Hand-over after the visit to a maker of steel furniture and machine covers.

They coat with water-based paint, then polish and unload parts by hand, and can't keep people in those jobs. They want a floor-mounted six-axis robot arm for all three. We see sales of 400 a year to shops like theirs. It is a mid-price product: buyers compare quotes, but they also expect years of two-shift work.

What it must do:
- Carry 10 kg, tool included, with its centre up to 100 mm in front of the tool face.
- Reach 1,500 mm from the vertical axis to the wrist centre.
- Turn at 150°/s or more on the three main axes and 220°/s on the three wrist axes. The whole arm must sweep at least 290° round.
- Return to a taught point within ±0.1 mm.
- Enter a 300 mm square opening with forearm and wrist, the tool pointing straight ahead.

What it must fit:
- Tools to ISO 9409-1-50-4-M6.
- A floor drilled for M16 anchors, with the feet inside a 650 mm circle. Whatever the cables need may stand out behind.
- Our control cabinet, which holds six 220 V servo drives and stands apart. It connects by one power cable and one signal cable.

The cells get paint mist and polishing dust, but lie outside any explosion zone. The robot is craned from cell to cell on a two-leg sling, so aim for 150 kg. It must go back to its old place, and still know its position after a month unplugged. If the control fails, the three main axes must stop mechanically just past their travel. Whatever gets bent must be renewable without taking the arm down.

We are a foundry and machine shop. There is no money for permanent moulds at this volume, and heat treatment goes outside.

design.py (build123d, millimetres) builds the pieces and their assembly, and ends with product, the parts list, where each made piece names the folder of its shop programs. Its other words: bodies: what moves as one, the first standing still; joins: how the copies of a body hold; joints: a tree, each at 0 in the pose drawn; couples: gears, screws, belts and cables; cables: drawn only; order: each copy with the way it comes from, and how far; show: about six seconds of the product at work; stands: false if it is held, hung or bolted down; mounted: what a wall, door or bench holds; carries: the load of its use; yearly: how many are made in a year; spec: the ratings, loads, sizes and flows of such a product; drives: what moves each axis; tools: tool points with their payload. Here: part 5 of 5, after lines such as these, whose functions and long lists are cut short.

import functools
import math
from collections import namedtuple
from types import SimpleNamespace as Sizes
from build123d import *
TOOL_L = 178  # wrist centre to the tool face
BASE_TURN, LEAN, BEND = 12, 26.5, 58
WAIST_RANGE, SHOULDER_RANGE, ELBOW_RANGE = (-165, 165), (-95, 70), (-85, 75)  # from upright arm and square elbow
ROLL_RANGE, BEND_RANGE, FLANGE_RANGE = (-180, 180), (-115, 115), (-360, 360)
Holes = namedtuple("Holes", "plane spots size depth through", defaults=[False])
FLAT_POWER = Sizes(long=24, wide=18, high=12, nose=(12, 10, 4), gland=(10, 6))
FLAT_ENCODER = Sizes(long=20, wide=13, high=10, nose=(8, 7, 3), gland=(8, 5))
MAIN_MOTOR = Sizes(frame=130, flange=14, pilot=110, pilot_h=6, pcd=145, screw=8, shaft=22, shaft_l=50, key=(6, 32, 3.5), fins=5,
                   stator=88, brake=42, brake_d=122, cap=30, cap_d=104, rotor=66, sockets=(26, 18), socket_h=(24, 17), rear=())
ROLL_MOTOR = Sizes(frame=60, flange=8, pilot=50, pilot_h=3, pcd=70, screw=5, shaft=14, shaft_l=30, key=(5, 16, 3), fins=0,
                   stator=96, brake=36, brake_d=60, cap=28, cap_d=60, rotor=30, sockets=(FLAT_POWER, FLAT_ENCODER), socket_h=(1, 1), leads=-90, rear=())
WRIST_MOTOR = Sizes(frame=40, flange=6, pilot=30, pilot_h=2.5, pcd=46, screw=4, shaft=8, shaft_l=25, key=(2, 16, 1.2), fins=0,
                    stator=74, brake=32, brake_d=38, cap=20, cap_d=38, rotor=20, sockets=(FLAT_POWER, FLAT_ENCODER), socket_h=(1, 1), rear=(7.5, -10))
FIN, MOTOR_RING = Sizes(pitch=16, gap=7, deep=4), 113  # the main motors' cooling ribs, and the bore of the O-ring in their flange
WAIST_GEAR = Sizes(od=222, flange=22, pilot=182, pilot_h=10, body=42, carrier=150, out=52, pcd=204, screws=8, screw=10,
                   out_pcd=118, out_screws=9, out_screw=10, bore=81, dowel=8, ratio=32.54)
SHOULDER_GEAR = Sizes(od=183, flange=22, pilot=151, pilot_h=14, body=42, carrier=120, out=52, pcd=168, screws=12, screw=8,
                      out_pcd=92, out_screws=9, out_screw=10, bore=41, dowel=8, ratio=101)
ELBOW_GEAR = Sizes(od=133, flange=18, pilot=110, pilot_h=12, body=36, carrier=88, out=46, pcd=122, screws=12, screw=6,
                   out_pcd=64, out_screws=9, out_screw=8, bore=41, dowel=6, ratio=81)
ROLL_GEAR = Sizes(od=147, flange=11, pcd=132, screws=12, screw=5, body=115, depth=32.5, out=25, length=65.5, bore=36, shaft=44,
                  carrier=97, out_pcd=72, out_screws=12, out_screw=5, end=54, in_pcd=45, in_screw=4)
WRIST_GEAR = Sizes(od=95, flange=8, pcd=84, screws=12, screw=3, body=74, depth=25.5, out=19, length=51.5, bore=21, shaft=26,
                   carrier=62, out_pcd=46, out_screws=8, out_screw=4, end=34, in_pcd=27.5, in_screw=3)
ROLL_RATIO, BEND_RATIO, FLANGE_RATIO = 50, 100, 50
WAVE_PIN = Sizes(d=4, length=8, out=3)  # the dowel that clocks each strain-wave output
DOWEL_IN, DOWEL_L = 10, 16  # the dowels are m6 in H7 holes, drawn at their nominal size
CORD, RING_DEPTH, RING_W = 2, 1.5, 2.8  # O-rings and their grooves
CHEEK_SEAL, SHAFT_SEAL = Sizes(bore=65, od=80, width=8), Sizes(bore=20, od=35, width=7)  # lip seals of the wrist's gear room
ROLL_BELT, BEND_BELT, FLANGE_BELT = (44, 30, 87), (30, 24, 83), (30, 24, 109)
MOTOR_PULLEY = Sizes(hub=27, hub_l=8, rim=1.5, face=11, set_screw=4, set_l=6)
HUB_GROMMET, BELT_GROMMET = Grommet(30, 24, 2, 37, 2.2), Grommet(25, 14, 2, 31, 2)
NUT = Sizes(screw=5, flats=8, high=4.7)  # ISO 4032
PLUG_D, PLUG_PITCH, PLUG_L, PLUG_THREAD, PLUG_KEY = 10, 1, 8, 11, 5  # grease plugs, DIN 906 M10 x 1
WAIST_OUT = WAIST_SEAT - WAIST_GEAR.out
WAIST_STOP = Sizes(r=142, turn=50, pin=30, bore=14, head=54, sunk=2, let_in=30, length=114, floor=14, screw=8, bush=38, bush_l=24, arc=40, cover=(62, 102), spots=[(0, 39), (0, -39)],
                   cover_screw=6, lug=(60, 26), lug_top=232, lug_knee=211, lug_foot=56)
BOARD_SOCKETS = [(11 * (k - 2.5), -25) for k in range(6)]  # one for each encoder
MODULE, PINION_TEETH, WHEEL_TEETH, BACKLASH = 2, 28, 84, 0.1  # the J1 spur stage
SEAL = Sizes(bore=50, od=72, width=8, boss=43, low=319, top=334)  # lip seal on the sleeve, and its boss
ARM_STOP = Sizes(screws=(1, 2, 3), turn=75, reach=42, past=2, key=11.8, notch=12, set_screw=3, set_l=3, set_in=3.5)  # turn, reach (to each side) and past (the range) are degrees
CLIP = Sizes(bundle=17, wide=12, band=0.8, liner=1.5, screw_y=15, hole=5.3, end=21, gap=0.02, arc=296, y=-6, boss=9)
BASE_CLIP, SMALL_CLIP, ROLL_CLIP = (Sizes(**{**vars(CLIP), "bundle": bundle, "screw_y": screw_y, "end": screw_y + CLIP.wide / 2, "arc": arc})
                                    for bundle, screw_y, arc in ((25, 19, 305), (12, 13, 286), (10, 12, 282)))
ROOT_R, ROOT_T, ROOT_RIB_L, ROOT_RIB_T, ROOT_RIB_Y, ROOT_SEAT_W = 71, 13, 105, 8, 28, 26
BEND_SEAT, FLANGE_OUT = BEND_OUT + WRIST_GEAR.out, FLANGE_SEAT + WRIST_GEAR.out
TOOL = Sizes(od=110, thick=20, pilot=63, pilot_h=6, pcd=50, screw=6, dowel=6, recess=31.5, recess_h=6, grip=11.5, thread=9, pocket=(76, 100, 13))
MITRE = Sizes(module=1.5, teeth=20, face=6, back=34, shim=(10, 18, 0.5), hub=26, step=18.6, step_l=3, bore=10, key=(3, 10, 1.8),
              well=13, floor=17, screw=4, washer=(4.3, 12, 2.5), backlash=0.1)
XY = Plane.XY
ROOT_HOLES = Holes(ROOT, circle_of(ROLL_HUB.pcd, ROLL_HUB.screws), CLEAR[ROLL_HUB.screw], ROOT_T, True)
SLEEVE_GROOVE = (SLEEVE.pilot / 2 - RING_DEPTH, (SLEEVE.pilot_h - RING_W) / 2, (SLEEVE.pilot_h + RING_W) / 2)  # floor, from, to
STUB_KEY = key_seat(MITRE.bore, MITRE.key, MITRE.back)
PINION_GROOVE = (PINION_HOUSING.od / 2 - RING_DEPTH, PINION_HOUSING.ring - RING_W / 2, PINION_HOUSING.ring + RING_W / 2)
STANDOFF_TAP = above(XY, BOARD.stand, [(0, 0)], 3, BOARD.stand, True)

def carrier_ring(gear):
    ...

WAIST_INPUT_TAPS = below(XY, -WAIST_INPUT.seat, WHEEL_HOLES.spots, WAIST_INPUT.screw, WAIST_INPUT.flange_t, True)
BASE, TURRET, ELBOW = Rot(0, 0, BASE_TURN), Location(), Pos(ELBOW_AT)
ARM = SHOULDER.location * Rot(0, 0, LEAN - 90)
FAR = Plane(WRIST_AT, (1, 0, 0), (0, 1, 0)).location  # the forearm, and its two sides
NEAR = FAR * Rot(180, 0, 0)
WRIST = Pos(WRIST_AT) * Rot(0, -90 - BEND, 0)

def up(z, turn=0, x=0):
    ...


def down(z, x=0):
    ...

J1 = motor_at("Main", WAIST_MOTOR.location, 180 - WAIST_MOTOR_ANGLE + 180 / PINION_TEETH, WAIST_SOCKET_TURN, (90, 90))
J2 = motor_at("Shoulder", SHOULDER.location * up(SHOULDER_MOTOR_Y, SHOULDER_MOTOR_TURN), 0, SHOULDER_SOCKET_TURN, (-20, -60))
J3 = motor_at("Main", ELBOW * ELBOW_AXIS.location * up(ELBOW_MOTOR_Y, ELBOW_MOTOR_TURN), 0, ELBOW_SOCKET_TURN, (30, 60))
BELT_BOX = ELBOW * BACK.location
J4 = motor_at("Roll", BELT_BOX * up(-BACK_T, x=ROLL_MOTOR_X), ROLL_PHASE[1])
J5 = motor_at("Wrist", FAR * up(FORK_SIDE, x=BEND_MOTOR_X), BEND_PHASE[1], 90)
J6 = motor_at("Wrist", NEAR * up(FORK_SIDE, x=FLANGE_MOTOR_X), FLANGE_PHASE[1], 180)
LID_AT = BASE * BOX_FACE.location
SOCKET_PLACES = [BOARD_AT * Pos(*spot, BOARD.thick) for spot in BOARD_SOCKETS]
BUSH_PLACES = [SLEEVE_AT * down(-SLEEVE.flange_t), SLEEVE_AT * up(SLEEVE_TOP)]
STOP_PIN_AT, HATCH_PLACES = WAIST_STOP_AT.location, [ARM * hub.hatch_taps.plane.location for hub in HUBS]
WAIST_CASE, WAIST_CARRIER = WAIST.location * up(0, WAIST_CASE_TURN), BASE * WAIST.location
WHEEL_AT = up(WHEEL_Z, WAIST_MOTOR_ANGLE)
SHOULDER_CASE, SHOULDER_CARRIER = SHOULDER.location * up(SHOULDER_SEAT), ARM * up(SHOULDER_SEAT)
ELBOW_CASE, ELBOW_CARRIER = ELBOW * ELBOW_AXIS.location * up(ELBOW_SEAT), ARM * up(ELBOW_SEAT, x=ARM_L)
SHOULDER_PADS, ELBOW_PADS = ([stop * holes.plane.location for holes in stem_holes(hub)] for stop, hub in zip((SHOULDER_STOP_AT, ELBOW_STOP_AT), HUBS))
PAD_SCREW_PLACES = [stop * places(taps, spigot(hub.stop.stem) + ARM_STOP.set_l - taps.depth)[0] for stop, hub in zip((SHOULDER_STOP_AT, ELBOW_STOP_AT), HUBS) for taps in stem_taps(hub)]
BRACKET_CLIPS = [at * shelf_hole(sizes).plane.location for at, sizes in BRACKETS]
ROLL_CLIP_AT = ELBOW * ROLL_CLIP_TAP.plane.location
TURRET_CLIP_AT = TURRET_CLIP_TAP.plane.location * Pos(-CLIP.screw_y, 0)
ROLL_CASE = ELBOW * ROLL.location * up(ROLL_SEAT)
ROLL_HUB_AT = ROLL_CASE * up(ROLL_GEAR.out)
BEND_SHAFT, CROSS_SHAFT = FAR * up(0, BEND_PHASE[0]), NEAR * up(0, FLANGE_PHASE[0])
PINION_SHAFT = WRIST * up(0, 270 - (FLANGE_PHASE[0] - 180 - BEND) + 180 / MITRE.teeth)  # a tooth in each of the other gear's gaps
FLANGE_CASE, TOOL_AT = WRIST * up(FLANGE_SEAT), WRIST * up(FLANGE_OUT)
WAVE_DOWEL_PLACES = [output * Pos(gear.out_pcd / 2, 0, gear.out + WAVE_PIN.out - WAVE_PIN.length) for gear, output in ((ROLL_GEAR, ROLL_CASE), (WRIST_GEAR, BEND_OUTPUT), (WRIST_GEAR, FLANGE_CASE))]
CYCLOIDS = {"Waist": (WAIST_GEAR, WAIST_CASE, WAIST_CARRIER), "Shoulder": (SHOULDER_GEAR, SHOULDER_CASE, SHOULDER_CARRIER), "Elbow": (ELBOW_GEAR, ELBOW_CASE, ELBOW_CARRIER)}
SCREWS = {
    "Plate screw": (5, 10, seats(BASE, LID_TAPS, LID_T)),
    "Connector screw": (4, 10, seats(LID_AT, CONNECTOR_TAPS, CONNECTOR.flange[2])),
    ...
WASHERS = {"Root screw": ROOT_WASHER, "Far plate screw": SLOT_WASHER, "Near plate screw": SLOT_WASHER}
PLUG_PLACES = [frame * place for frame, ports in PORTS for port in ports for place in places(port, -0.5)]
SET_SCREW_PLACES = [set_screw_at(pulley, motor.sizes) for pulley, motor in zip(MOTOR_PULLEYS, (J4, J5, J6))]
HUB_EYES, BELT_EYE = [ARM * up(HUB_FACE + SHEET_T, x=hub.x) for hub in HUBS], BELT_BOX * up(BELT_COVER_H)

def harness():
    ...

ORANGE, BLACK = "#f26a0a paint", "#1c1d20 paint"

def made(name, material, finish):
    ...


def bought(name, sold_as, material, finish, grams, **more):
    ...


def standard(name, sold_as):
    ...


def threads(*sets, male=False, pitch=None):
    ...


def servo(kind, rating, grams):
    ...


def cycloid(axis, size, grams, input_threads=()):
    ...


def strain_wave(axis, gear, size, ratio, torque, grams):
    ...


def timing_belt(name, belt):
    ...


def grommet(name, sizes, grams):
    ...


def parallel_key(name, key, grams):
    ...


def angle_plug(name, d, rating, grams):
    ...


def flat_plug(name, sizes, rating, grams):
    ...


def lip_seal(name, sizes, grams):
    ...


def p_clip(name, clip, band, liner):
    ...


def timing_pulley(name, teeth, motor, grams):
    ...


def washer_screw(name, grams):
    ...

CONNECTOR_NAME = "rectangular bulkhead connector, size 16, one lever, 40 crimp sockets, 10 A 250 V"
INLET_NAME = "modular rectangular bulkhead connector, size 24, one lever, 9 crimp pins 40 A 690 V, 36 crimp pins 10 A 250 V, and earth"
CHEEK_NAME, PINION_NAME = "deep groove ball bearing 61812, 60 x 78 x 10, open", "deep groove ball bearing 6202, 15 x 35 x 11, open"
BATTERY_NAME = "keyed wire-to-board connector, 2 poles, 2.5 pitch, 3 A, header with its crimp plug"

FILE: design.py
# The base is EN-GJL-250, the turret EN-GJS-500-7, and the A356 castings are aged to T6 before they are machined
PIECES = {name: entry for piece in [
    made("Base", "cast iron", ORANGE), made("Turret", "ductile iron", ORANGE),
    *[made(name, "aluminium A356", ORANGE) for name in ("Upper arm", "Elbow housing", "Belt cover", "Forearm", "Wrist cover", "Wrist body")],
    *[made(name, "steel DC01", ORANGE) for name in ("Shoulder cover", "Elbow cover", "Harness bracket", "Stop hatch")],
    *[made(name, "mild steel S235", ORANGE) for name in ("Connector plate", "Stop cover")], made("Sleeve bush", "acetal (POM)", "black plastic"),
    made("Base bracket", "steel DC01", "zinc steel"), made("Nut plate", "mild steel S235", "zinc steel"), made("Motor plate", "mild steel S235", "zinc steel"),
    *[made(name, "alloy steel 42CrMo4", "grey steel") for name in ("Waist wheel", "Waist pinion")],
    *[made(name, "steel C45", "blackened steel") for name in ("Cross shaft", "Pinion shaft", "Bearing spacer", "Tool flange")],
    *[made(name, "aluminium 6061-T6", "aluminium") for name in ("Waist sleeve", "Roll sleeve", "Roll pulley", "Wrist pulley", "Bend seat", "Trunnion", "Pinion housing")],
    made("Roll hub", "aluminium 6061-T6", ORANGE), made("Battery board", "FR4", "green plastic"),
    *[made(name, "structural steel S355", "blackened steel") for name in ("Shoulder stop", "Elbow stop", "Shoulder washer", "Elbow washer", "Waist stop sleeve")],
    *[made(name, "aluminium 6061-T6", "aluminium") for name in ("Stop pad", "Elbow stop pad")],
    servo("Main", "1.5 kW, 4.8 N m, 3000 rpm, 3500 at most", (4300, 1500, 1300, 300)), servo("Shoulder", "2 kW, 7.7 N m, 2500 rpm, 3000 at most", (5000, 1800, 1300, 280)),
    servo("Roll", "400 W, 1.27 N m, 3000 rpm, 5000 at most", (950, 330, 380, 90)), servo("Wrist", "150 W, 0.48 N m, 3000 rpm, 6000 at most", (400, 130, 170, 40)),
    cycloid("Waist", "50C", (5600, 7700, 1300), [WAIST_INPUT_TAPS]), cycloid("Shoulder", "60N", (3700, 4700, 500)), cycloid("Elbow", "25N", (1600, 1700, 600)),
    strain_wave("Roll", ROLL_GEAR, 32, ROLL_RATIO, 76, (3060, 900, 400)), strain_wave("Bend", WRIST_GEAR, 20, BEND_RATIO, 40, (938, 276, 120)),
    strain_wave("Flange", WRIST_GEAR, 20, FLANGE_RATIO, 25, (938, 276, 120)),
    timing_belt("Roll belt", ROLL_BELT), timing_belt("Bend belt", BEND_BELT), timing_belt("Flange belt", FLANGE_BELT),
    timing_pulley("Roll motor pulley", ROLL_BELT[1], ROLL_MOTOR, 70), timing_pulley("Wrist motor pulley", BEND_BELT[1], WRIST_MOTOR, 48),
    bought("Mitre gear", "mitre gear, module 1.5, 20 teeth, bore 10, keyway, hardened", "alloy steel", "bright steel", 70),
    bought("Cheek bearing inner ring", CHEEK_NAME, "bearing steel", "ground steel", 43), bought("Cheek bearing outer ring", CHEEK_NAME, "bearing steel", "ground steel", 60),
    bought("Pinion bearing inner ring", PINION_NAME, "bearing steel", "ground steel", 14), bought("Pinion bearing outer ring", PINION_NAME, "bearing steel", "ground steel", 31),
    *[standard(f"Shaft bearing {ring} ring", "BEARING 6902") for ring in ("inner", "outer")],
    bought("Circlip", "bore circlip DIN 472 28 x 1.2, groove 29.4 x 1.3", "spring steel", "blackened spring steel", 1.8, flexible=True),
    parallel_key("Main key", MAIN_MOTOR.key, 8.7), parallel_key("Roll key", ROLL_MOTOR.key, 2.9), parallel_key("Wrist key", WRIST_MOTOR.key, 0.5), parallel_key("Mitre key", MITRE.key, 0.7),
    standard("Large dowel", f"ISO2338 {WAIST_GEAR.dowel}x{DOWEL_L}"), standard("Small dowel", f"ISO2338 {ELBOW_GEAR.dowel}x{DOWEL_L}"),
    standard("Output dowel", f"ISO2338 {WAVE_PIN.d}x{WAVE_PIN.length}"),
    *[standard(f"{name} O-ring", f"ORING {bore:g}x{CORD}") for name, bore in (("Motor", MOTOR_RING), ("Sleeve", 2 * SLEEVE_GROOVE[0]), ("Waist carrier", carrier_ring(WAIST_GEAR)),
                                                                             ("Carrier", carrier_ring(SHOULDER_GEAR)), ("Pinion", 2 * PINION_GROOVE[0]))],
    lip_seal("Sleeve seal", SEAL, 37), lip_seal("Cheek seal", CHEEK_SEAL, 28), lip_seal("Shaft seal", SHAFT_SEAL, 5),
    bought("Grease plug", "taper screw plug DIN906 M10x1, steel, hexagon socket 5", "mild steel S235", "blackened steel", 3.9,
           threads=threads(Holes(XY, [(0, 0)], PLUG_D, PLUG_L), male=True, pitch=PLUG_PITCH)),
    bought("Waist stop bush", f"polyurethane bush {WAIST_STOP.pin} x {WAIST_STOP.bush} x {WAIST_STOP.bush_l}, 90 Shore A", "TPU", "black rubber", 12),
    bought("Mitre shim", "laminated steel shim 10 x 18, sold 1 mm thick, peeled to about 0.5 to set the backlash", "mild steel S235", "bright steel", 0.7),
    bought("Pinion washer", "shaft end washer 8.4 x 28 x 5, hardened steel", "steel C45", "blackened steel", 22),
    bought("Mitre washer", "shaft end washer 4.3 x 12 x 2.5, hardened steel", "steel C45", "blackened steel", 1.9),
    bought("Connector housing", CONNECTOR_NAME, "aluminium A380", "#2a2523 paint", 130), bought("Connector insert", CONNECTOR_NAME, "PC", "grey plastic", 90),
    bought("Power inlet housing", INLET_NAME, "aluminium A380", "#2a2523 paint", 170), bought("Power inlet insert", INLET_NAME, "PC", "grey plastic", 160),
    angle_plug("Power plug", MAIN_MOTOR.sockets[0], "M23 insert, 6 poles, 30 A 630 V", 90), angle_plug("Encoder plug", MAIN_MOTOR.sockets[1], "7 poles, 5 A", 30),
    flat_plug("Small power plug", FLAT_POWER, "6 poles, 10 A 250 V", 10), flat_plug("Small encoder plug", FLAT_ENCODER, "7 poles, 1 A 50 V", 6),
    bought("Battery socket", BATTERY_NAME, "pa66", "white plastic", 0.3), bought("Battery plug", BATTERY_NAME, "pa66", "white plastic", 0.25),
    grommet("Hub grommet", HUB_GROMMET, 4.2), grommet("Belt cover grommet", BELT_GROMMET, 3.7),
    p_clip("Clip", CLIP, 7.1, 1.8), p_clip("Base clip", BASE_CLIP, 9.3, 2.6), p_clip("Forearm clip", SMALL_CLIP, 5.8, 1.3), p_clip("Roll clip", ROLL_CLIP, 5.2, 1.1),
    standard("Clip nut", f"ISO4032 M{NUT.screw}"), standard("Pad set screw", f"ISO4026 M{ARM_STOP.set_screw}x{ARM_STOP.set_l}"),
    bought("Standoff", "brass spacer M3 x 8, tapped through, 5.5 across flats", "brass", "brass", 1.4, threads=threads(STANDOFF_TAP)),
    bought("Earth terminal", "tubular cable lug M6, 2.5 mm2, tinned copper", "copper, tinned", "tin", 1.2),
    standard("Set screw", f"ISO4026 M{MOTOR_PULLEY.set_screw}x{MOTOR_PULLEY.set_l}"),
    *[{name: {"bought": f"ISO4762 M{size}x{length}", "finish": "blackened steel"}} for name, (size, length, spots) in SCREWS.items() if name not in WASHERS],
    washer_screw("Root screw", 19), washer_screw("Far plate screw", 2.4), washer_screw("Near plate screw", 2.4),
] for name, entry in piece.items()}


def copies(names):
    """The copies of a list such as "Turret, Main key-2, Waist case screw": all of a set of screws, else the first where no number stands."""
    each = lambda name: [name] if name[-1].isdigit() else [f"{name}-{k + 1}" for k in range(len(SCREWS[name][2]) if name in SCREWS else 1)]
    return [copy for name in names.split(", ") for copy in each(name)]


def numbers(name, *counts):
    return ", ".join(f"{name}-{k}" for k in counts)


def fixed_parts(kind, k=1):
    return ", ".join(f"{kind} motor {part}-{k}" for part in ("stator", "brake", "encoder"))


def flat_plugs(k):
    return f"Small power plug-{k}, Small encoder plug-{k}"


def clip_parts(k, name="Clip"):
    return f"{name} band-{k}, {name} liner-{k}"


BODIES = {body: copies(names) for body, names in {
    "base": "Base",
    "turret": f"Turret, Waist reducer case, Waist case O-ring, Waist case screw, Sleeve seal, Waist stop sleeve, Waist stop bush, Waist stop screw, {numbers('Grease plug', 1, 2, 3, 4)}, "
              f"{fixed_parts('Main')}, {fixed_parts('Shoulder')}, {numbers('Motor O-ring', 1, 2)}, {numbers('Power plug', 1, 2)}, {numbers('Encoder plug', 1, 2)}, Waist motor screw, "
              f"Shoulder motor screw, Harness bracket, {clip_parts(4)}, Bracket clip screw-2, Clip nut-2, Turret bracket screw, Shoulder reducer case, Shoulder case O-ring, Shoulder case screw, "
              f"Shoulder stop, {numbers('Stop pad', 1, 2)}, {numbers('Pad set screw', 1, 2)}, Shoulder stop screw, {clip_parts(3)}, Turret clip screw, Stop cover, Stop cover screw",
    "waist input": "Waist reducer input, Waist wheel, Wheel screw",
    "waist rotor": "Main motor rotor, Main key, Waist pinion, Pinion washer, Pinion screw",
    "shoulder rotor": "Shoulder motor rotor, Main key-2, Shoulder reducer input, Shoulder gear screw",
    "upper arm": f"Upper arm, Shoulder reducer carrier, Elbow reducer carrier, {numbers('Carrier O-ring', 1, 2)}, Large dowel-2, Small dowel, Shoulder output screw, Elbow output screw, "
                 f"Shoulder cover, Elbow cover, Shoulder cover screw, Elbow cover screw, {numbers('Hub grommet', 1, 2)}, {numbers('Clip band', 1, 2)}, {numbers('Clip liner', 1, 2)}, Clip screw, "
                 f"{numbers('Grease plug', 7, 8)}, Shoulder washer, Elbow washer, {numbers('Stop hatch', 1, 2)}, Hatch screw",
    "elbow": f"Elbow housing, Elbow reducer case, Elbow case O-ring, Elbow case screw, Elbow stop, {numbers('Elbow stop pad', 1, 2)}, {numbers('Pad set screw', 3, 4)}, Elbow stop screw, "
             f"{fixed_parts('Main', 2)}, Motor O-ring-3, Power plug-3, "
             f"Encoder plug-3, Elbow motor screw, {numbers('Grease plug', 5, 6)}, Roll reducer housing, Roll case screw, {fixed_parts('Roll')}, {flat_plugs(1)}, Roll plug screw, Nut plate, "
             f"Roll motor screw, Roll belt, Belt cover, Belt cover grommet, Belt cover screw, Harness bracket-2, {clip_parts(5)}, Bracket clip screw-3, Clip nut-3, "
             "Elbow bracket screw, Roll clip band, Roll clip liner, Roll clip screw",
    "elbow rotor": "Main motor rotor-2, Main key-3, Elbow reducer input, Elbow gear screw",
    "roll input": "Roll reducer input, Roll pulley, Roll pulley screw",
    "roll rotor": "Roll motor rotor, Roll key, Roll motor pulley, Set screw",
    "forearm": f"Forearm, Roll reducer output, Roll hub, Roll sleeve, Small dowel-2, Roll output screw, Root screw, {fixed_parts('Wrist')}, {fixed_parts('Wrist', 2)}, "
               f"{flat_plugs(2)}, {flat_plugs(3)}, Bend plug screw, Flange plug screw, Output dowel, Forearm clip band, Forearm clip liner, Forearm clip screw, "
               f"{numbers('Motor plate', 1, 2)}, Bend motor screw, Flange motor screw, Far plate screw, Near plate screw, Bend belt, Flange belt, "
               f"{numbers('Wrist cover', 1, 2)}, Far cover screw, Near cover screw, Bend seat, Bend seat screw, Bend reducer housing, Bend case screw, Trunnion, Trunnion screw, "
               f"Cheek bearing inner ring, {numbers('Shaft bearing outer ring', 1, 2)}, Circlip, Shaft seal",
    "bend input": "Bend reducer input, Wrist pulley, Bend pulley screw",
    "bend rotor": "Wrist motor rotor, Wrist key, Wrist motor pulley, Set screw-2",
    "wrist": "Wrist body, Bend reducer output, Bend output screw, Cheek bearing outer ring, Pinion bearing outer ring, Flange reducer housing, Flange case screw, "
             f"Output dowel-2, Cheek seal, Pinion housing, Pinion O-ring, Shaft seal-2, {numbers('Grease plug', 10, 11)}",
    "cross shaft": f"Cross shaft, {numbers('Shaft bearing inner ring', 1, 2)}, Bearing spacer, Mitre shim, Mitre gear, Mitre key, Mitre washer, Mitre screw-1, Wrist pulley-2, Cross pulley screw",
    "flange rotor": "Wrist motor rotor-2, Wrist key-2, Wrist motor pulley-2, Set screw-3",
    "flange input": "Flange reducer input, Pinion shaft, Pinion shaft screw, Pinion bearing inner ring, Mitre shim-2, Mitre gear-2, Mitre key-2, Mitre washer-2, Mitre screw-2",
    "flange": "Tool flange, Flange reducer output, Output dowel-3, Flange screw",
}.items()}


def axis_of(frame, sense=1):
    return list(Plane(frame).z_dir * sense)


def hinge(name, on, moves, frame, limits=None, pose=0):
    return {"name": name, "type": "hinge", "on": on, "moves": moves, "at": list(frame.position), "axis": axis_of(frame), **({"range": [v - pose for v in limits]} if limits else {})}


def spindle(name, on, frame):
    return hinge(name, on, name, frame)


def reducer(follows, drive, ratio, *between):
    return {"follows": follows, "drive": drive, "ratio": ratio, "between": [f"{name}-1" for name in between], "unit": True}


def belt_stage(follows, drive, between, belt):
    return {"follows": follows, "drive": drive, "between": copies(between), "belt": f"{belt}-1"}


def servo_drive(joint, kind, k, rated, peak, speed, **more):
    return {"joint": joint, "by": [f"{kind} motor stator-{k}", f"{kind} motor rotor-{k}"], "rated": rated, "peak": peak, "speed": speed, "brake": True, **more}


def put(names, frame=None, sense=1, travel=60):
    """They come from the frame's +z side, or with sense -1 from the other."""
    return {"put": [names] if names[0] == "@" else copies(names), **({"from": axis_of(frame, sense), "travel": travel} if frame else {})}


def screw_in(name, travel=0):
    size, length, spots = SCREWS[name]
    return put(name, spots[0], 1, max(travel, length + 5))


def group(name, *steps):
    return {"group": name, "steps": [step for part in steps for step in (part if isinstance(part, list) else [part])]}


def whole_motor(kind, k=1):
    return put(f"{fixed_parts(kind, k)}, {kind} motor rotor-{k}")


def main_motor(motor, k, n):
    return [whole_motor(motor.kind, k), put(f"Motor O-ring-{n}", motor.at), put(f"Main key-{n}", motor.key, 1, 70)]


def plug_in(motor, names):
    return [put(name, plug, 1, 20) for name, plug in zip(names.split(", "), motor.plugs)]


def cycloid_unit(axis, carrier_seal, dowel):
    gear, case, carrier = CYCLOIDS[axis]
    return [put(f"{axis} reducer case, {axis} reducer carrier, {axis} reducer input"), put(f"{axis} case O-ring", case, -1, 100), put(carrier_seal, case), put(dowel, case)]


def wave_unit(axis, k):
    return [put(f"{axis} reducer housing, {axis} reducer output, {axis} reducer input"), put(f"Output dowel-{k}", WAVE_DOWEL_PLACES[k - 1], 1, 20)]


def grease_plugs(*counts):
    return [put(f"Grease plug-{k}", PLUG_PLACES[k - 1], 1, 20) for k in counts]


def bearing(name, k=1):
    return f"{name} bearing inner ring-{k}, {name} bearing outer ring-{k}"


def mitre_on(shaft, k):
    key = {**put(f"Mitre key-{k}"), "path": [axis_of(shaft * STUB_KEY.location, 4), axis_of(shaft, -30)]}
    return [put(f"Mitre shim-{k}", shaft, -1, 30), key, *[put(f"Mitre {part}-{k}", shaft, -1, 30) for part in ("gear", "washer", "screw")]]


def wrist_drive(axis, motor, k):
    return group(f"{axis.lower()} motor", whole_motor("Wrist", k), put(f"Motor plate-{k}", motor.at), screw_in(f"{axis} motor screw", 130), put(f"Wrist key-{k}", motor.key),
                 put(f"Wrist motor pulley-{k}", motor.at), put(f"Set screw-{k + 1}", SET_SCREW_PLACES[k]))


def with_grommet(name, piece, *grommets):
    return group(name, put(piece), *[put(copy, eye, 1, 40) for copy, eye in grommets])


def padded_stop(axis, pad, spots, first):
    return group(f"{axis.lower()} stop", put(f"{axis} stop"),
                 *[[put(f"{pad}-{k + 1}", place, 1, 20), put(f"Pad set screw-{first + k + 1}", PAD_SCREW_PLACES[first + k], 1, 20)] for k, place in enumerate(spots)])


def clip_on_bracket(k, parts):
    clip = BRACKET_CLIPS[k - 1]
    return [put(parts, clip, 1, 40), put(f"Bracket clip screw-{k}", clip, 1, 40), put(f"Clip nut-{k}", clip, -1, 10)]


def between_ribs(k, spot):
    """A root screw comes in from the side, and then goes home."""
    hub = Plane(ROLL_HUB_AT)
    return {**put(f"Root screw-{k + 1}"), "path": [list(hub.z_dir * ROOT_RIB_L), list(2 * (hub.from_local_coords(spot) - hub.origin))]}


# Each lead is made up and tested on the bench, with its plug at one end and at the other crimp contacts that click into the base's inserts, and out again with a tool.
# It is drawn in from its motor before the covers close, and laid sideways into hub covers, grommets and clips. The cast covers are bedded in liquid gasket
# The belts are endless: each slips over its pulleys with the motor slid in, and the motor is then drawn out and clamped
# A new J4 belt goes on over the wrist's leads, which are drawn back; their flat plugs pass the sleeve and the cover one at a time. The wrist's motors and belts stay
# in place for that: each motor's plugs and their screws face the window under the other side's cover, and the clip's screw faces the far one.
# After a change of belt, motor or lead, the axis is zeroed at its notches or pin holes.
# The input gears of J2 and J3 come with their reducers, but go in on the motors' shafts
ORDER = [
    group("waist reducer", cycloid_unit("Waist", "Waist carrier O-ring", "Large dowel-1"), put("Waist wheel", TURRET), screw_in("Wheel screw")),
    group("sleeve", put("Waist sleeve"), put("Sleeve O-ring", TURRET, 1, 160), put("Sleeve bush-1", BUSH_PLACES[0])),
    group("base bracket", put("Base bracket"), clip_on_bracket(1, clip_parts(1, "Base clip"))),
    group("waist stop", put("Waist stop sleeve"), put("Waist stop bush", WAIST_CASE), put("Stop cover", TURRET), screw_in("Waist stop screw")),
    group("waist", put("Turret"), put("Sleeve seal", TURRET), put("@waist reducer", WAIST_CASE), screw_in("Waist case screw"),
          put("Base", WAIST_CASE, 1, 90), screw_in("Waist output screw", 240), put("@sleeve", WAIST_CASE, 1, 360), screw_in("Sleeve screw", 220),
          put("@base bracket", WAIST_CASE, 1, 220), screw_in("Base bracket screw", 220), put("Earth terminal", WAIST_CASE, 1, 220), screw_in("Earth screw", 220)),
    put("@waist"), put("Sleeve bush-2", TURRET), put("@waist stop", TURRET, 1, 130), screw_in("Stop cover screw"),
    group("battery board", put("Battery board"), [put(f"Battery socket-{k + 1}, Battery plug-{k + 1}", place, 1, 20) for k, place in enumerate(SOCKET_PLACES)]),
    group("connector plate", put("Connector plate"), put(numbers("Standoff", 1, 2, 3, 4), LID_AT, -1), screw_in("Standoff screw"),
          [put(f"{name} housing, {name} insert", LID_AT) for name in ("Power inlet", "Connector")], screw_in("Connector screw", 50), put("@battery board", LID_AT, -1), screw_in("Board screw")),
    put("@connector plate", LID_AT), screw_in("Plate screw"),
    *grease_plugs(1, 2, 3, 4, 9), put(clip_parts(3), TURRET_CLIP_AT), screw_in("Turret clip screw"),
    group("waist motor", main_motor(J1, 1, 1), put("Waist pinion", J1.at), put("Pinion washer", J1.at), screw_in("Pinion screw")),
    put("@waist motor", J1.at, -1, 320), screw_in("Waist motor screw", 180), *plug_in(J1, "Power plug-1, Encoder plug-1"),
    group("turret bracket", put("Harness bracket-1"), clip_on_bracket(2, clip_parts(4))), put("@turret bracket", TURRET), screw_in("Turret bracket screw", 90),
    group("shoulder reducer", cycloid_unit("Shoulder", "Carrier O-ring-1", "Large dowel-2")),
    put("@shoulder reducer", J2.at, 1, 90), screw_in("Shoulder case screw"), padded_stop("Shoulder", "Stop pad", SHOULDER_PADS, 0), put("@shoulder stop", J2.at), screw_in("Shoulder stop screw"),
    group("shoulder motor", main_motor(J2, 1, 2)), put("@shoulder motor", J2.at, -1, 80), screw_in("Shoulder motor screw", 190), screw_in("Shoulder gear screw", 70),
    *plug_in(J2, "Power plug-2, Encoder plug-2"),
    group("upper arm", put("Upper arm"), *[put(clip_parts(k), ARM, -1, 90) for k in (1, 2)], screw_in("Clip screw", 70),
          put(numbers("Grease plug", 7, 8), ARM, 1, 90)),
    put("@upper arm", ARM), put("Shoulder washer", ARM, 1, 90), screw_in("Shoulder output screw", 110),
    with_grommet("shoulder cover", "Shoulder cover", ("Hub grommet-1", HUB_EYES[0])), put("@shoulder cover", ARM), screw_in("Shoulder cover screw"),
    group("elbow reducer", cycloid_unit("Elbow", "Carrier O-ring-2", "Small dowel-1")), group("elbow motor", main_motor(J3, 2, 3)),
    group("roll reducer", wave_unit("Roll", 1), put("Roll pulley", BELT_BOX), screw_in("Roll pulley screw", 55)),
    group("roll hub", put("Roll hub"), put("Roll sleeve", BELT_BOX), put("Small dowel-2", ROLL_CASE)),
    group("roll motor", whole_motor("Roll"), put("Roll key", J4.key)),
    group("elbow bracket", put("Harness bracket-2"), clip_on_bracket(3, clip_parts(5))),
    with_grommet("belt cover", "Belt cover", ("Belt cover grommet", BELT_EYE)), padded_stop("Elbow", "Elbow stop pad", ELBOW_PADS, 2),
    group("elbow", put("Elbow housing"), put(clip_parts(1, "Roll clip"), ROLL_CLIP_AT), screw_in("Roll clip screw"),
          put("@elbow reducer", J3.at, 1, 130), screw_in("Elbow case screw"), put("@elbow stop", J3.at), screw_in("Elbow stop screw"),
          put("@elbow motor", J3.at, -1, 80), screw_in("Elbow motor screw", 190), screw_in("Elbow gear screw", 120), plug_in(J3, "Power plug-3, Encoder plug-3"),
          grease_plugs(5, 6), put("@roll reducer", ROLL_CASE, 1, 120), screw_in("Roll case screw", 40), put("@roll hub", ROLL_CASE, 1, 130), screw_in("Roll output screw", 30),
          put("@roll motor", ROLL_CASE, 1, 130), put("Nut plate", BELT_BOX), screw_in("Roll motor screw", 180), put("Roll motor pulley", BELT_BOX), put("Set screw-1", SET_SCREW_PLACES[0], 1, 30),
          {**put("Roll belt"), "in_place": "wound"}, plug_in(J4, flat_plugs(1)), screw_in("Roll plug screw", 20), put("@belt cover", BELT_BOX), screw_in("Belt cover screw", 60),
          put("@elbow bracket", BELT_BOX), screw_in("Elbow bracket screw", 90)),
    put("@elbow", ARM, -1, 120), put("Elbow washer", ARM, 1, 90), screw_in("Elbow output screw", 110),
    with_grommet("elbow cover", "Elbow cover", ("Hub grommet-2", HUB_EYES[1])), put("@elbow cover", ARM), screw_in("Elbow cover screw"),
    *[put(f"Stop hatch-{k + 1}", place, 1, 20) for k, place in enumerate(HATCH_PLACES)], screw_in("Hatch screw"),
    group("wrist body", put("Wrist body"), put(bearing("Cheek"), NEAR), put("Cheek seal", NEAR), grease_plugs(10, 11)),
    group("bend reducer", wave_unit("Bend", 2), put("Bend seat", FAR), screw_in("Bend case screw"), put("Wrist pulley-1", FAR), screw_in("Bend pulley screw", 25)),
    group("trunnion", put("Trunnion"), put(bearing("Shaft", 1), NEAR), put("Bearing spacer", NEAR), put(bearing("Shaft", 2), NEAR), put("Circlip", NEAR), put("Shaft seal", NEAR),
          put("Cross shaft", NEAR, 1, 70), mitre_on(CROSS_SHAFT, 1), put("Wrist pulley-2", NEAR), screw_in("Cross pulley screw", 25)),
    group("pinion housing", put("Pinion housing"), put("Shaft seal-2", WRIST), put(bearing("Pinion"), WRIST, -1), put("Pinion O-ring", WRIST, -1)),
    group("flange reducer", wave_unit("Flange", 3), put("Pinion shaft", WRIST, -1), screw_in("Pinion shaft screw", 100), put("@pinion housing", WRIST, -1), mitre_on(PINION_SHAFT, 2)),
    wrist_drive("Bend", J5, 1), wrist_drive("Flange", J6, 2),
    group("forearm", put("Forearm"), put("@wrist body", ROLL_CASE, 1, 170), put("@bend reducer", FAR), screw_in("Bend seat screw"), screw_in("Bend output screw", 125),
          put("@trunnion", NEAR, 1, 80), screw_in("Trunnion screw"), put("@flange reducer", WRIST, 1, 150), screw_in("Flange case screw", 30), put("Tool flange", WRIST), screw_in("Flange screw", 40),
          put("Forearm clip band, Forearm clip liner", FAR, 1, 120), screw_in("Forearm clip screw", 120),
          put("@bend motor", FAR, 1, 140), screw_in("Far plate screw"), put("@flange motor", NEAR, 1, 140), screw_in("Near plate screw"),
          plug_in(J5, flat_plugs(2)), screw_in("Bend plug screw", 20), plug_in(J6, flat_plugs(3)), screw_in("Flange plug screw", 20),
          *[{**put(f"{axis} belt"), "in_place": "wound"} for axis in ("Bend", "Flange")],
          put("Wrist cover-1", FAR), screw_in("Far cover screw", 50), put("Wrist cover-2", NEAR), screw_in("Near cover screw", 50)),
    put("@forearm", ROLL_CASE), *[between_ribs(k, spot) for k, spot in enumerate(ROOT_HOLES.spots)],
]

STROKE = {"shoulder": -45, "elbow": 20, "bend": 60}
product = {
    "name": "Six-axis industrial robot arm, 10 kg, 1,500 mm",
    "yearly": 400,
    "pieces": PIECES,
    "bodies": BODIES,
    # The glue is contact adhesive in the J1 stop's bush; elsewhere it is a medium retaining compound, which lets go to pliers or a puller.
    # The cheek bearing's inner ring and the pinion's housing slide on their seats, so that the trunnion and the J6 reducer draw out by hand.
    "joins": [[a, b, how] for a, b, how in [
        ("Roll sleeve-1", "Roll hub-1", "glue"), ("Sleeve seal-1", "Turret-1", "press"), ("Cheek seal-1", "Wrist body-1", "press"), ("Shaft seal-1", "Trunnion-1", "press"),
        ("Large dowel-1", "Waist reducer carrier-1", "press"), ("Large dowel-2", "Shoulder reducer carrier-1", "press"), ("Small dowel-1", "Elbow reducer carrier-1", "press"),
        ("Small dowel-2", "Roll hub-1", "press"), *[(f"Output dowel-{k + 1}", f"{axis} reducer output-1", "press") for k, axis in enumerate(("Roll", "Bend", "Flange"))],
        ("Cheek bearing outer ring-1", "Wrist body-1", "glue"), ("Waist stop bush-1", "Waist stop sleeve-1", "glue"),
        ("Pinion bearing outer ring-1", "Pinion housing-1", "glue"), ("Shaft seal-2", "Pinion housing-1", "press"), *[(f"Sleeve bush-{k}", "Waist sleeve-1", "press") for k in (1, 2)],
        *[(f"Battery socket-{k + 1}", "Battery board-1", "solder") for k in range(len(BOARD_SOCKETS))]]],
    # The ranges are the controller's; the padded stops of J1 to J3 lie 2 to 5 degrees beyond them.
    # The cross shaft runs in the forearm's trunnion. Its turn is counted from the wrist, so the J6 motor's share in a turn of J5 stands under "with" only
    "joints": [
        hinge("waist", "base", "turret", up(WAIST_OUT), WAIST_RANGE, -BASE_TURN), spindle("waist input", "turret", WHEEL_AT), spindle("waist rotor", "turret", J1.at * down(0)),
        hinge("shoulder", "turret", "upper arm", SHOULDER_CASE, SHOULDER_RANGE, LEAN), spindle("shoulder rotor", "turret", J2.at),
        hinge("elbow", "upper arm", "elbow", ELBOW_CASE, ELBOW_RANGE, -LEAN), spindle("elbow rotor", "elbow", J3.at),
        hinge("roll", "elbow", "forearm", ROLL_CASE, ROLL_RANGE), spindle("roll input", "elbow", ROLL_CASE), spindle("roll rotor", "elbow", J4.at * down(0)),
        hinge("bend", "forearm", "wrist", FAR, BEND_RANGE, -BEND), spindle("bend input", "forearm", FAR * up(BEND_SEAT)), spindle("bend rotor", "forearm", J5.at),
        hinge("flange", "wrist", "flange", TOOL_AT, FLANGE_RANGE), spindle("flange input", "wrist", FLANGE_CASE), spindle("cross shaft", "wrist", NEAR * up(BEND_SEAT)),
        spindle("flange rotor", "forearm", J6.at)],
    "couples": [
        reducer("waist input", "waist", WAIST_GEAR.ratio, "Waist reducer input", "Waist reducer carrier"),
        {"follows": "waist rotor", "drive": "waist input", "ratio": -WHEEL_TEETH / PINION_TEETH, "between": ["Waist pinion-1", "Waist wheel-1"]},
        reducer("shoulder rotor", "shoulder", SHOULDER_GEAR.ratio, "Shoulder reducer input", "Shoulder reducer carrier"),
        reducer("elbow rotor", "elbow", -ELBOW_GEAR.ratio, "Elbow reducer input", "Elbow reducer carrier"),
        reducer("roll input", "roll", -ROLL_RATIO, "Roll reducer input", "Roll reducer output"), belt_stage("roll rotor", "roll input", "Roll motor pulley, Roll pulley", "Roll belt"),
        reducer("bend input", "bend", -BEND_RATIO, "Bend reducer input", "Bend reducer output"), belt_stage("bend rotor", "bend input", "Wrist motor pulley, Wrist pulley", "Bend belt"),
        reducer("flange input", "flange", -FLANGE_RATIO, "Flange reducer input", "Flange reducer output"),
        {"follows": "cross shaft", "drive": "flange input", "ratio": -1, "between": ["Mitre gear-1", "Mitre gear-2"]},
        belt_stage("flange rotor", "cross shaft", "Wrist motor pulley-2, Wrist pulley-2", "Flange belt")],
    # Torques: the motor's, times the ratio, times 0.8 for a cycloidal and 0.7 for a strain-wave unit, and no more than the reducer bears
    "drives": [servo_drive("waist", "Main", 1, 375, 1120, 190), servo_drive("shoulder", "Shoulder", 1, 600, 1500, 173), servo_drive("elbow", "Main", 2, 245, 612, 223),
               servo_drive("roll", "Roll", 1, 64, 190, 250), servo_drive("bend", "Wrist", 1, 40, 82, 270), servo_drive("flange", "Wrist", 2, 20, 56, 336, **{"with": "bend"})],
    # The controller takes each axis's acceleration from what the load and the pose leave of its torque; the load's centre may lie 100 out from the tool face.
    "tools": [{"on": "Tool flange-1", "at": list((WRIST * up(TOOL_L)).position), "payload_kg": 10}],
    # The controller, its six drives and the stop circuit stand in a cabinet of their own; each drive trips on overload, and the stop button cuts the drives and the brake supply.
    # Power inlet: 220 V three-phase from drives 1 to 6, at 8, 11, 8, 2.8, 1.3 and 1.3 A; for the peak torques the drives are limited to 24, 27, 16, 8.4, 2.6 and 3.5 A.
    # The phases of J1 to J3 have its 40 A pins and 30 A plugs; those of J4 to J6, and the six brake outputs (24 V, 3.5 A in all), have 10 A pins. Its earth goes to the base.
    # Signal connector: 5 V, 0.9 A and one RS-485 pair from each drive.
    # Battery board: 3.6 V, 0.05 mA from each of its six sockets through a pair of cores in one encoder's lead, so the counts hold with the cabinet off or unplugged.
    # The earth cores bond turret, elbow and forearm through the motors' flanges, and the inlet's earth contact the plate; the upper arm carries sheathed cables only.
    # Each motor has one cable for winding, brake and earth (ETFE cores; J1, J2: 2.5 mm2; J3: 1.5; J4: 0.75; J5, J6: 0.5) and one for its encoder; then come the six battery pairs and the earth wire.
    # All twelve are PUR robot cable rated for 360 degrees of twist a metre. From clip to clip J1 twists them by 220 at most and J4 by 305.
    "cables": harness(),
    "order": ORDER,
    "show": [{"move": {**STROKE, "waist": -35}, "seconds": 1.2}, {"move": {"waist": 35, "roll": 40, "flange": 180}, "seconds": 1.2},
             {"move": {"shoulder": -62, "elbow": 12, "bend": 85}, "seconds": 0.6}, {"move": {"waist": -35, "roll": -40, "flange": -200}, "seconds": 1.4},
             {"move": dict.fromkeys(("waist", "shoulder", "elbow", "roll", "bend", "flange"), 0), "seconds": 1.4}],
    "carries": [{"on": ["Tool flange-1"], "newtons": 100}],
    "stands": False,
    "mounted": ["Base-1"],
    "spec": {"grams": 150000, "volts": 220, "mates": [["Tool flange-1", f"PCD {TOOL.pcd}"]]},
}
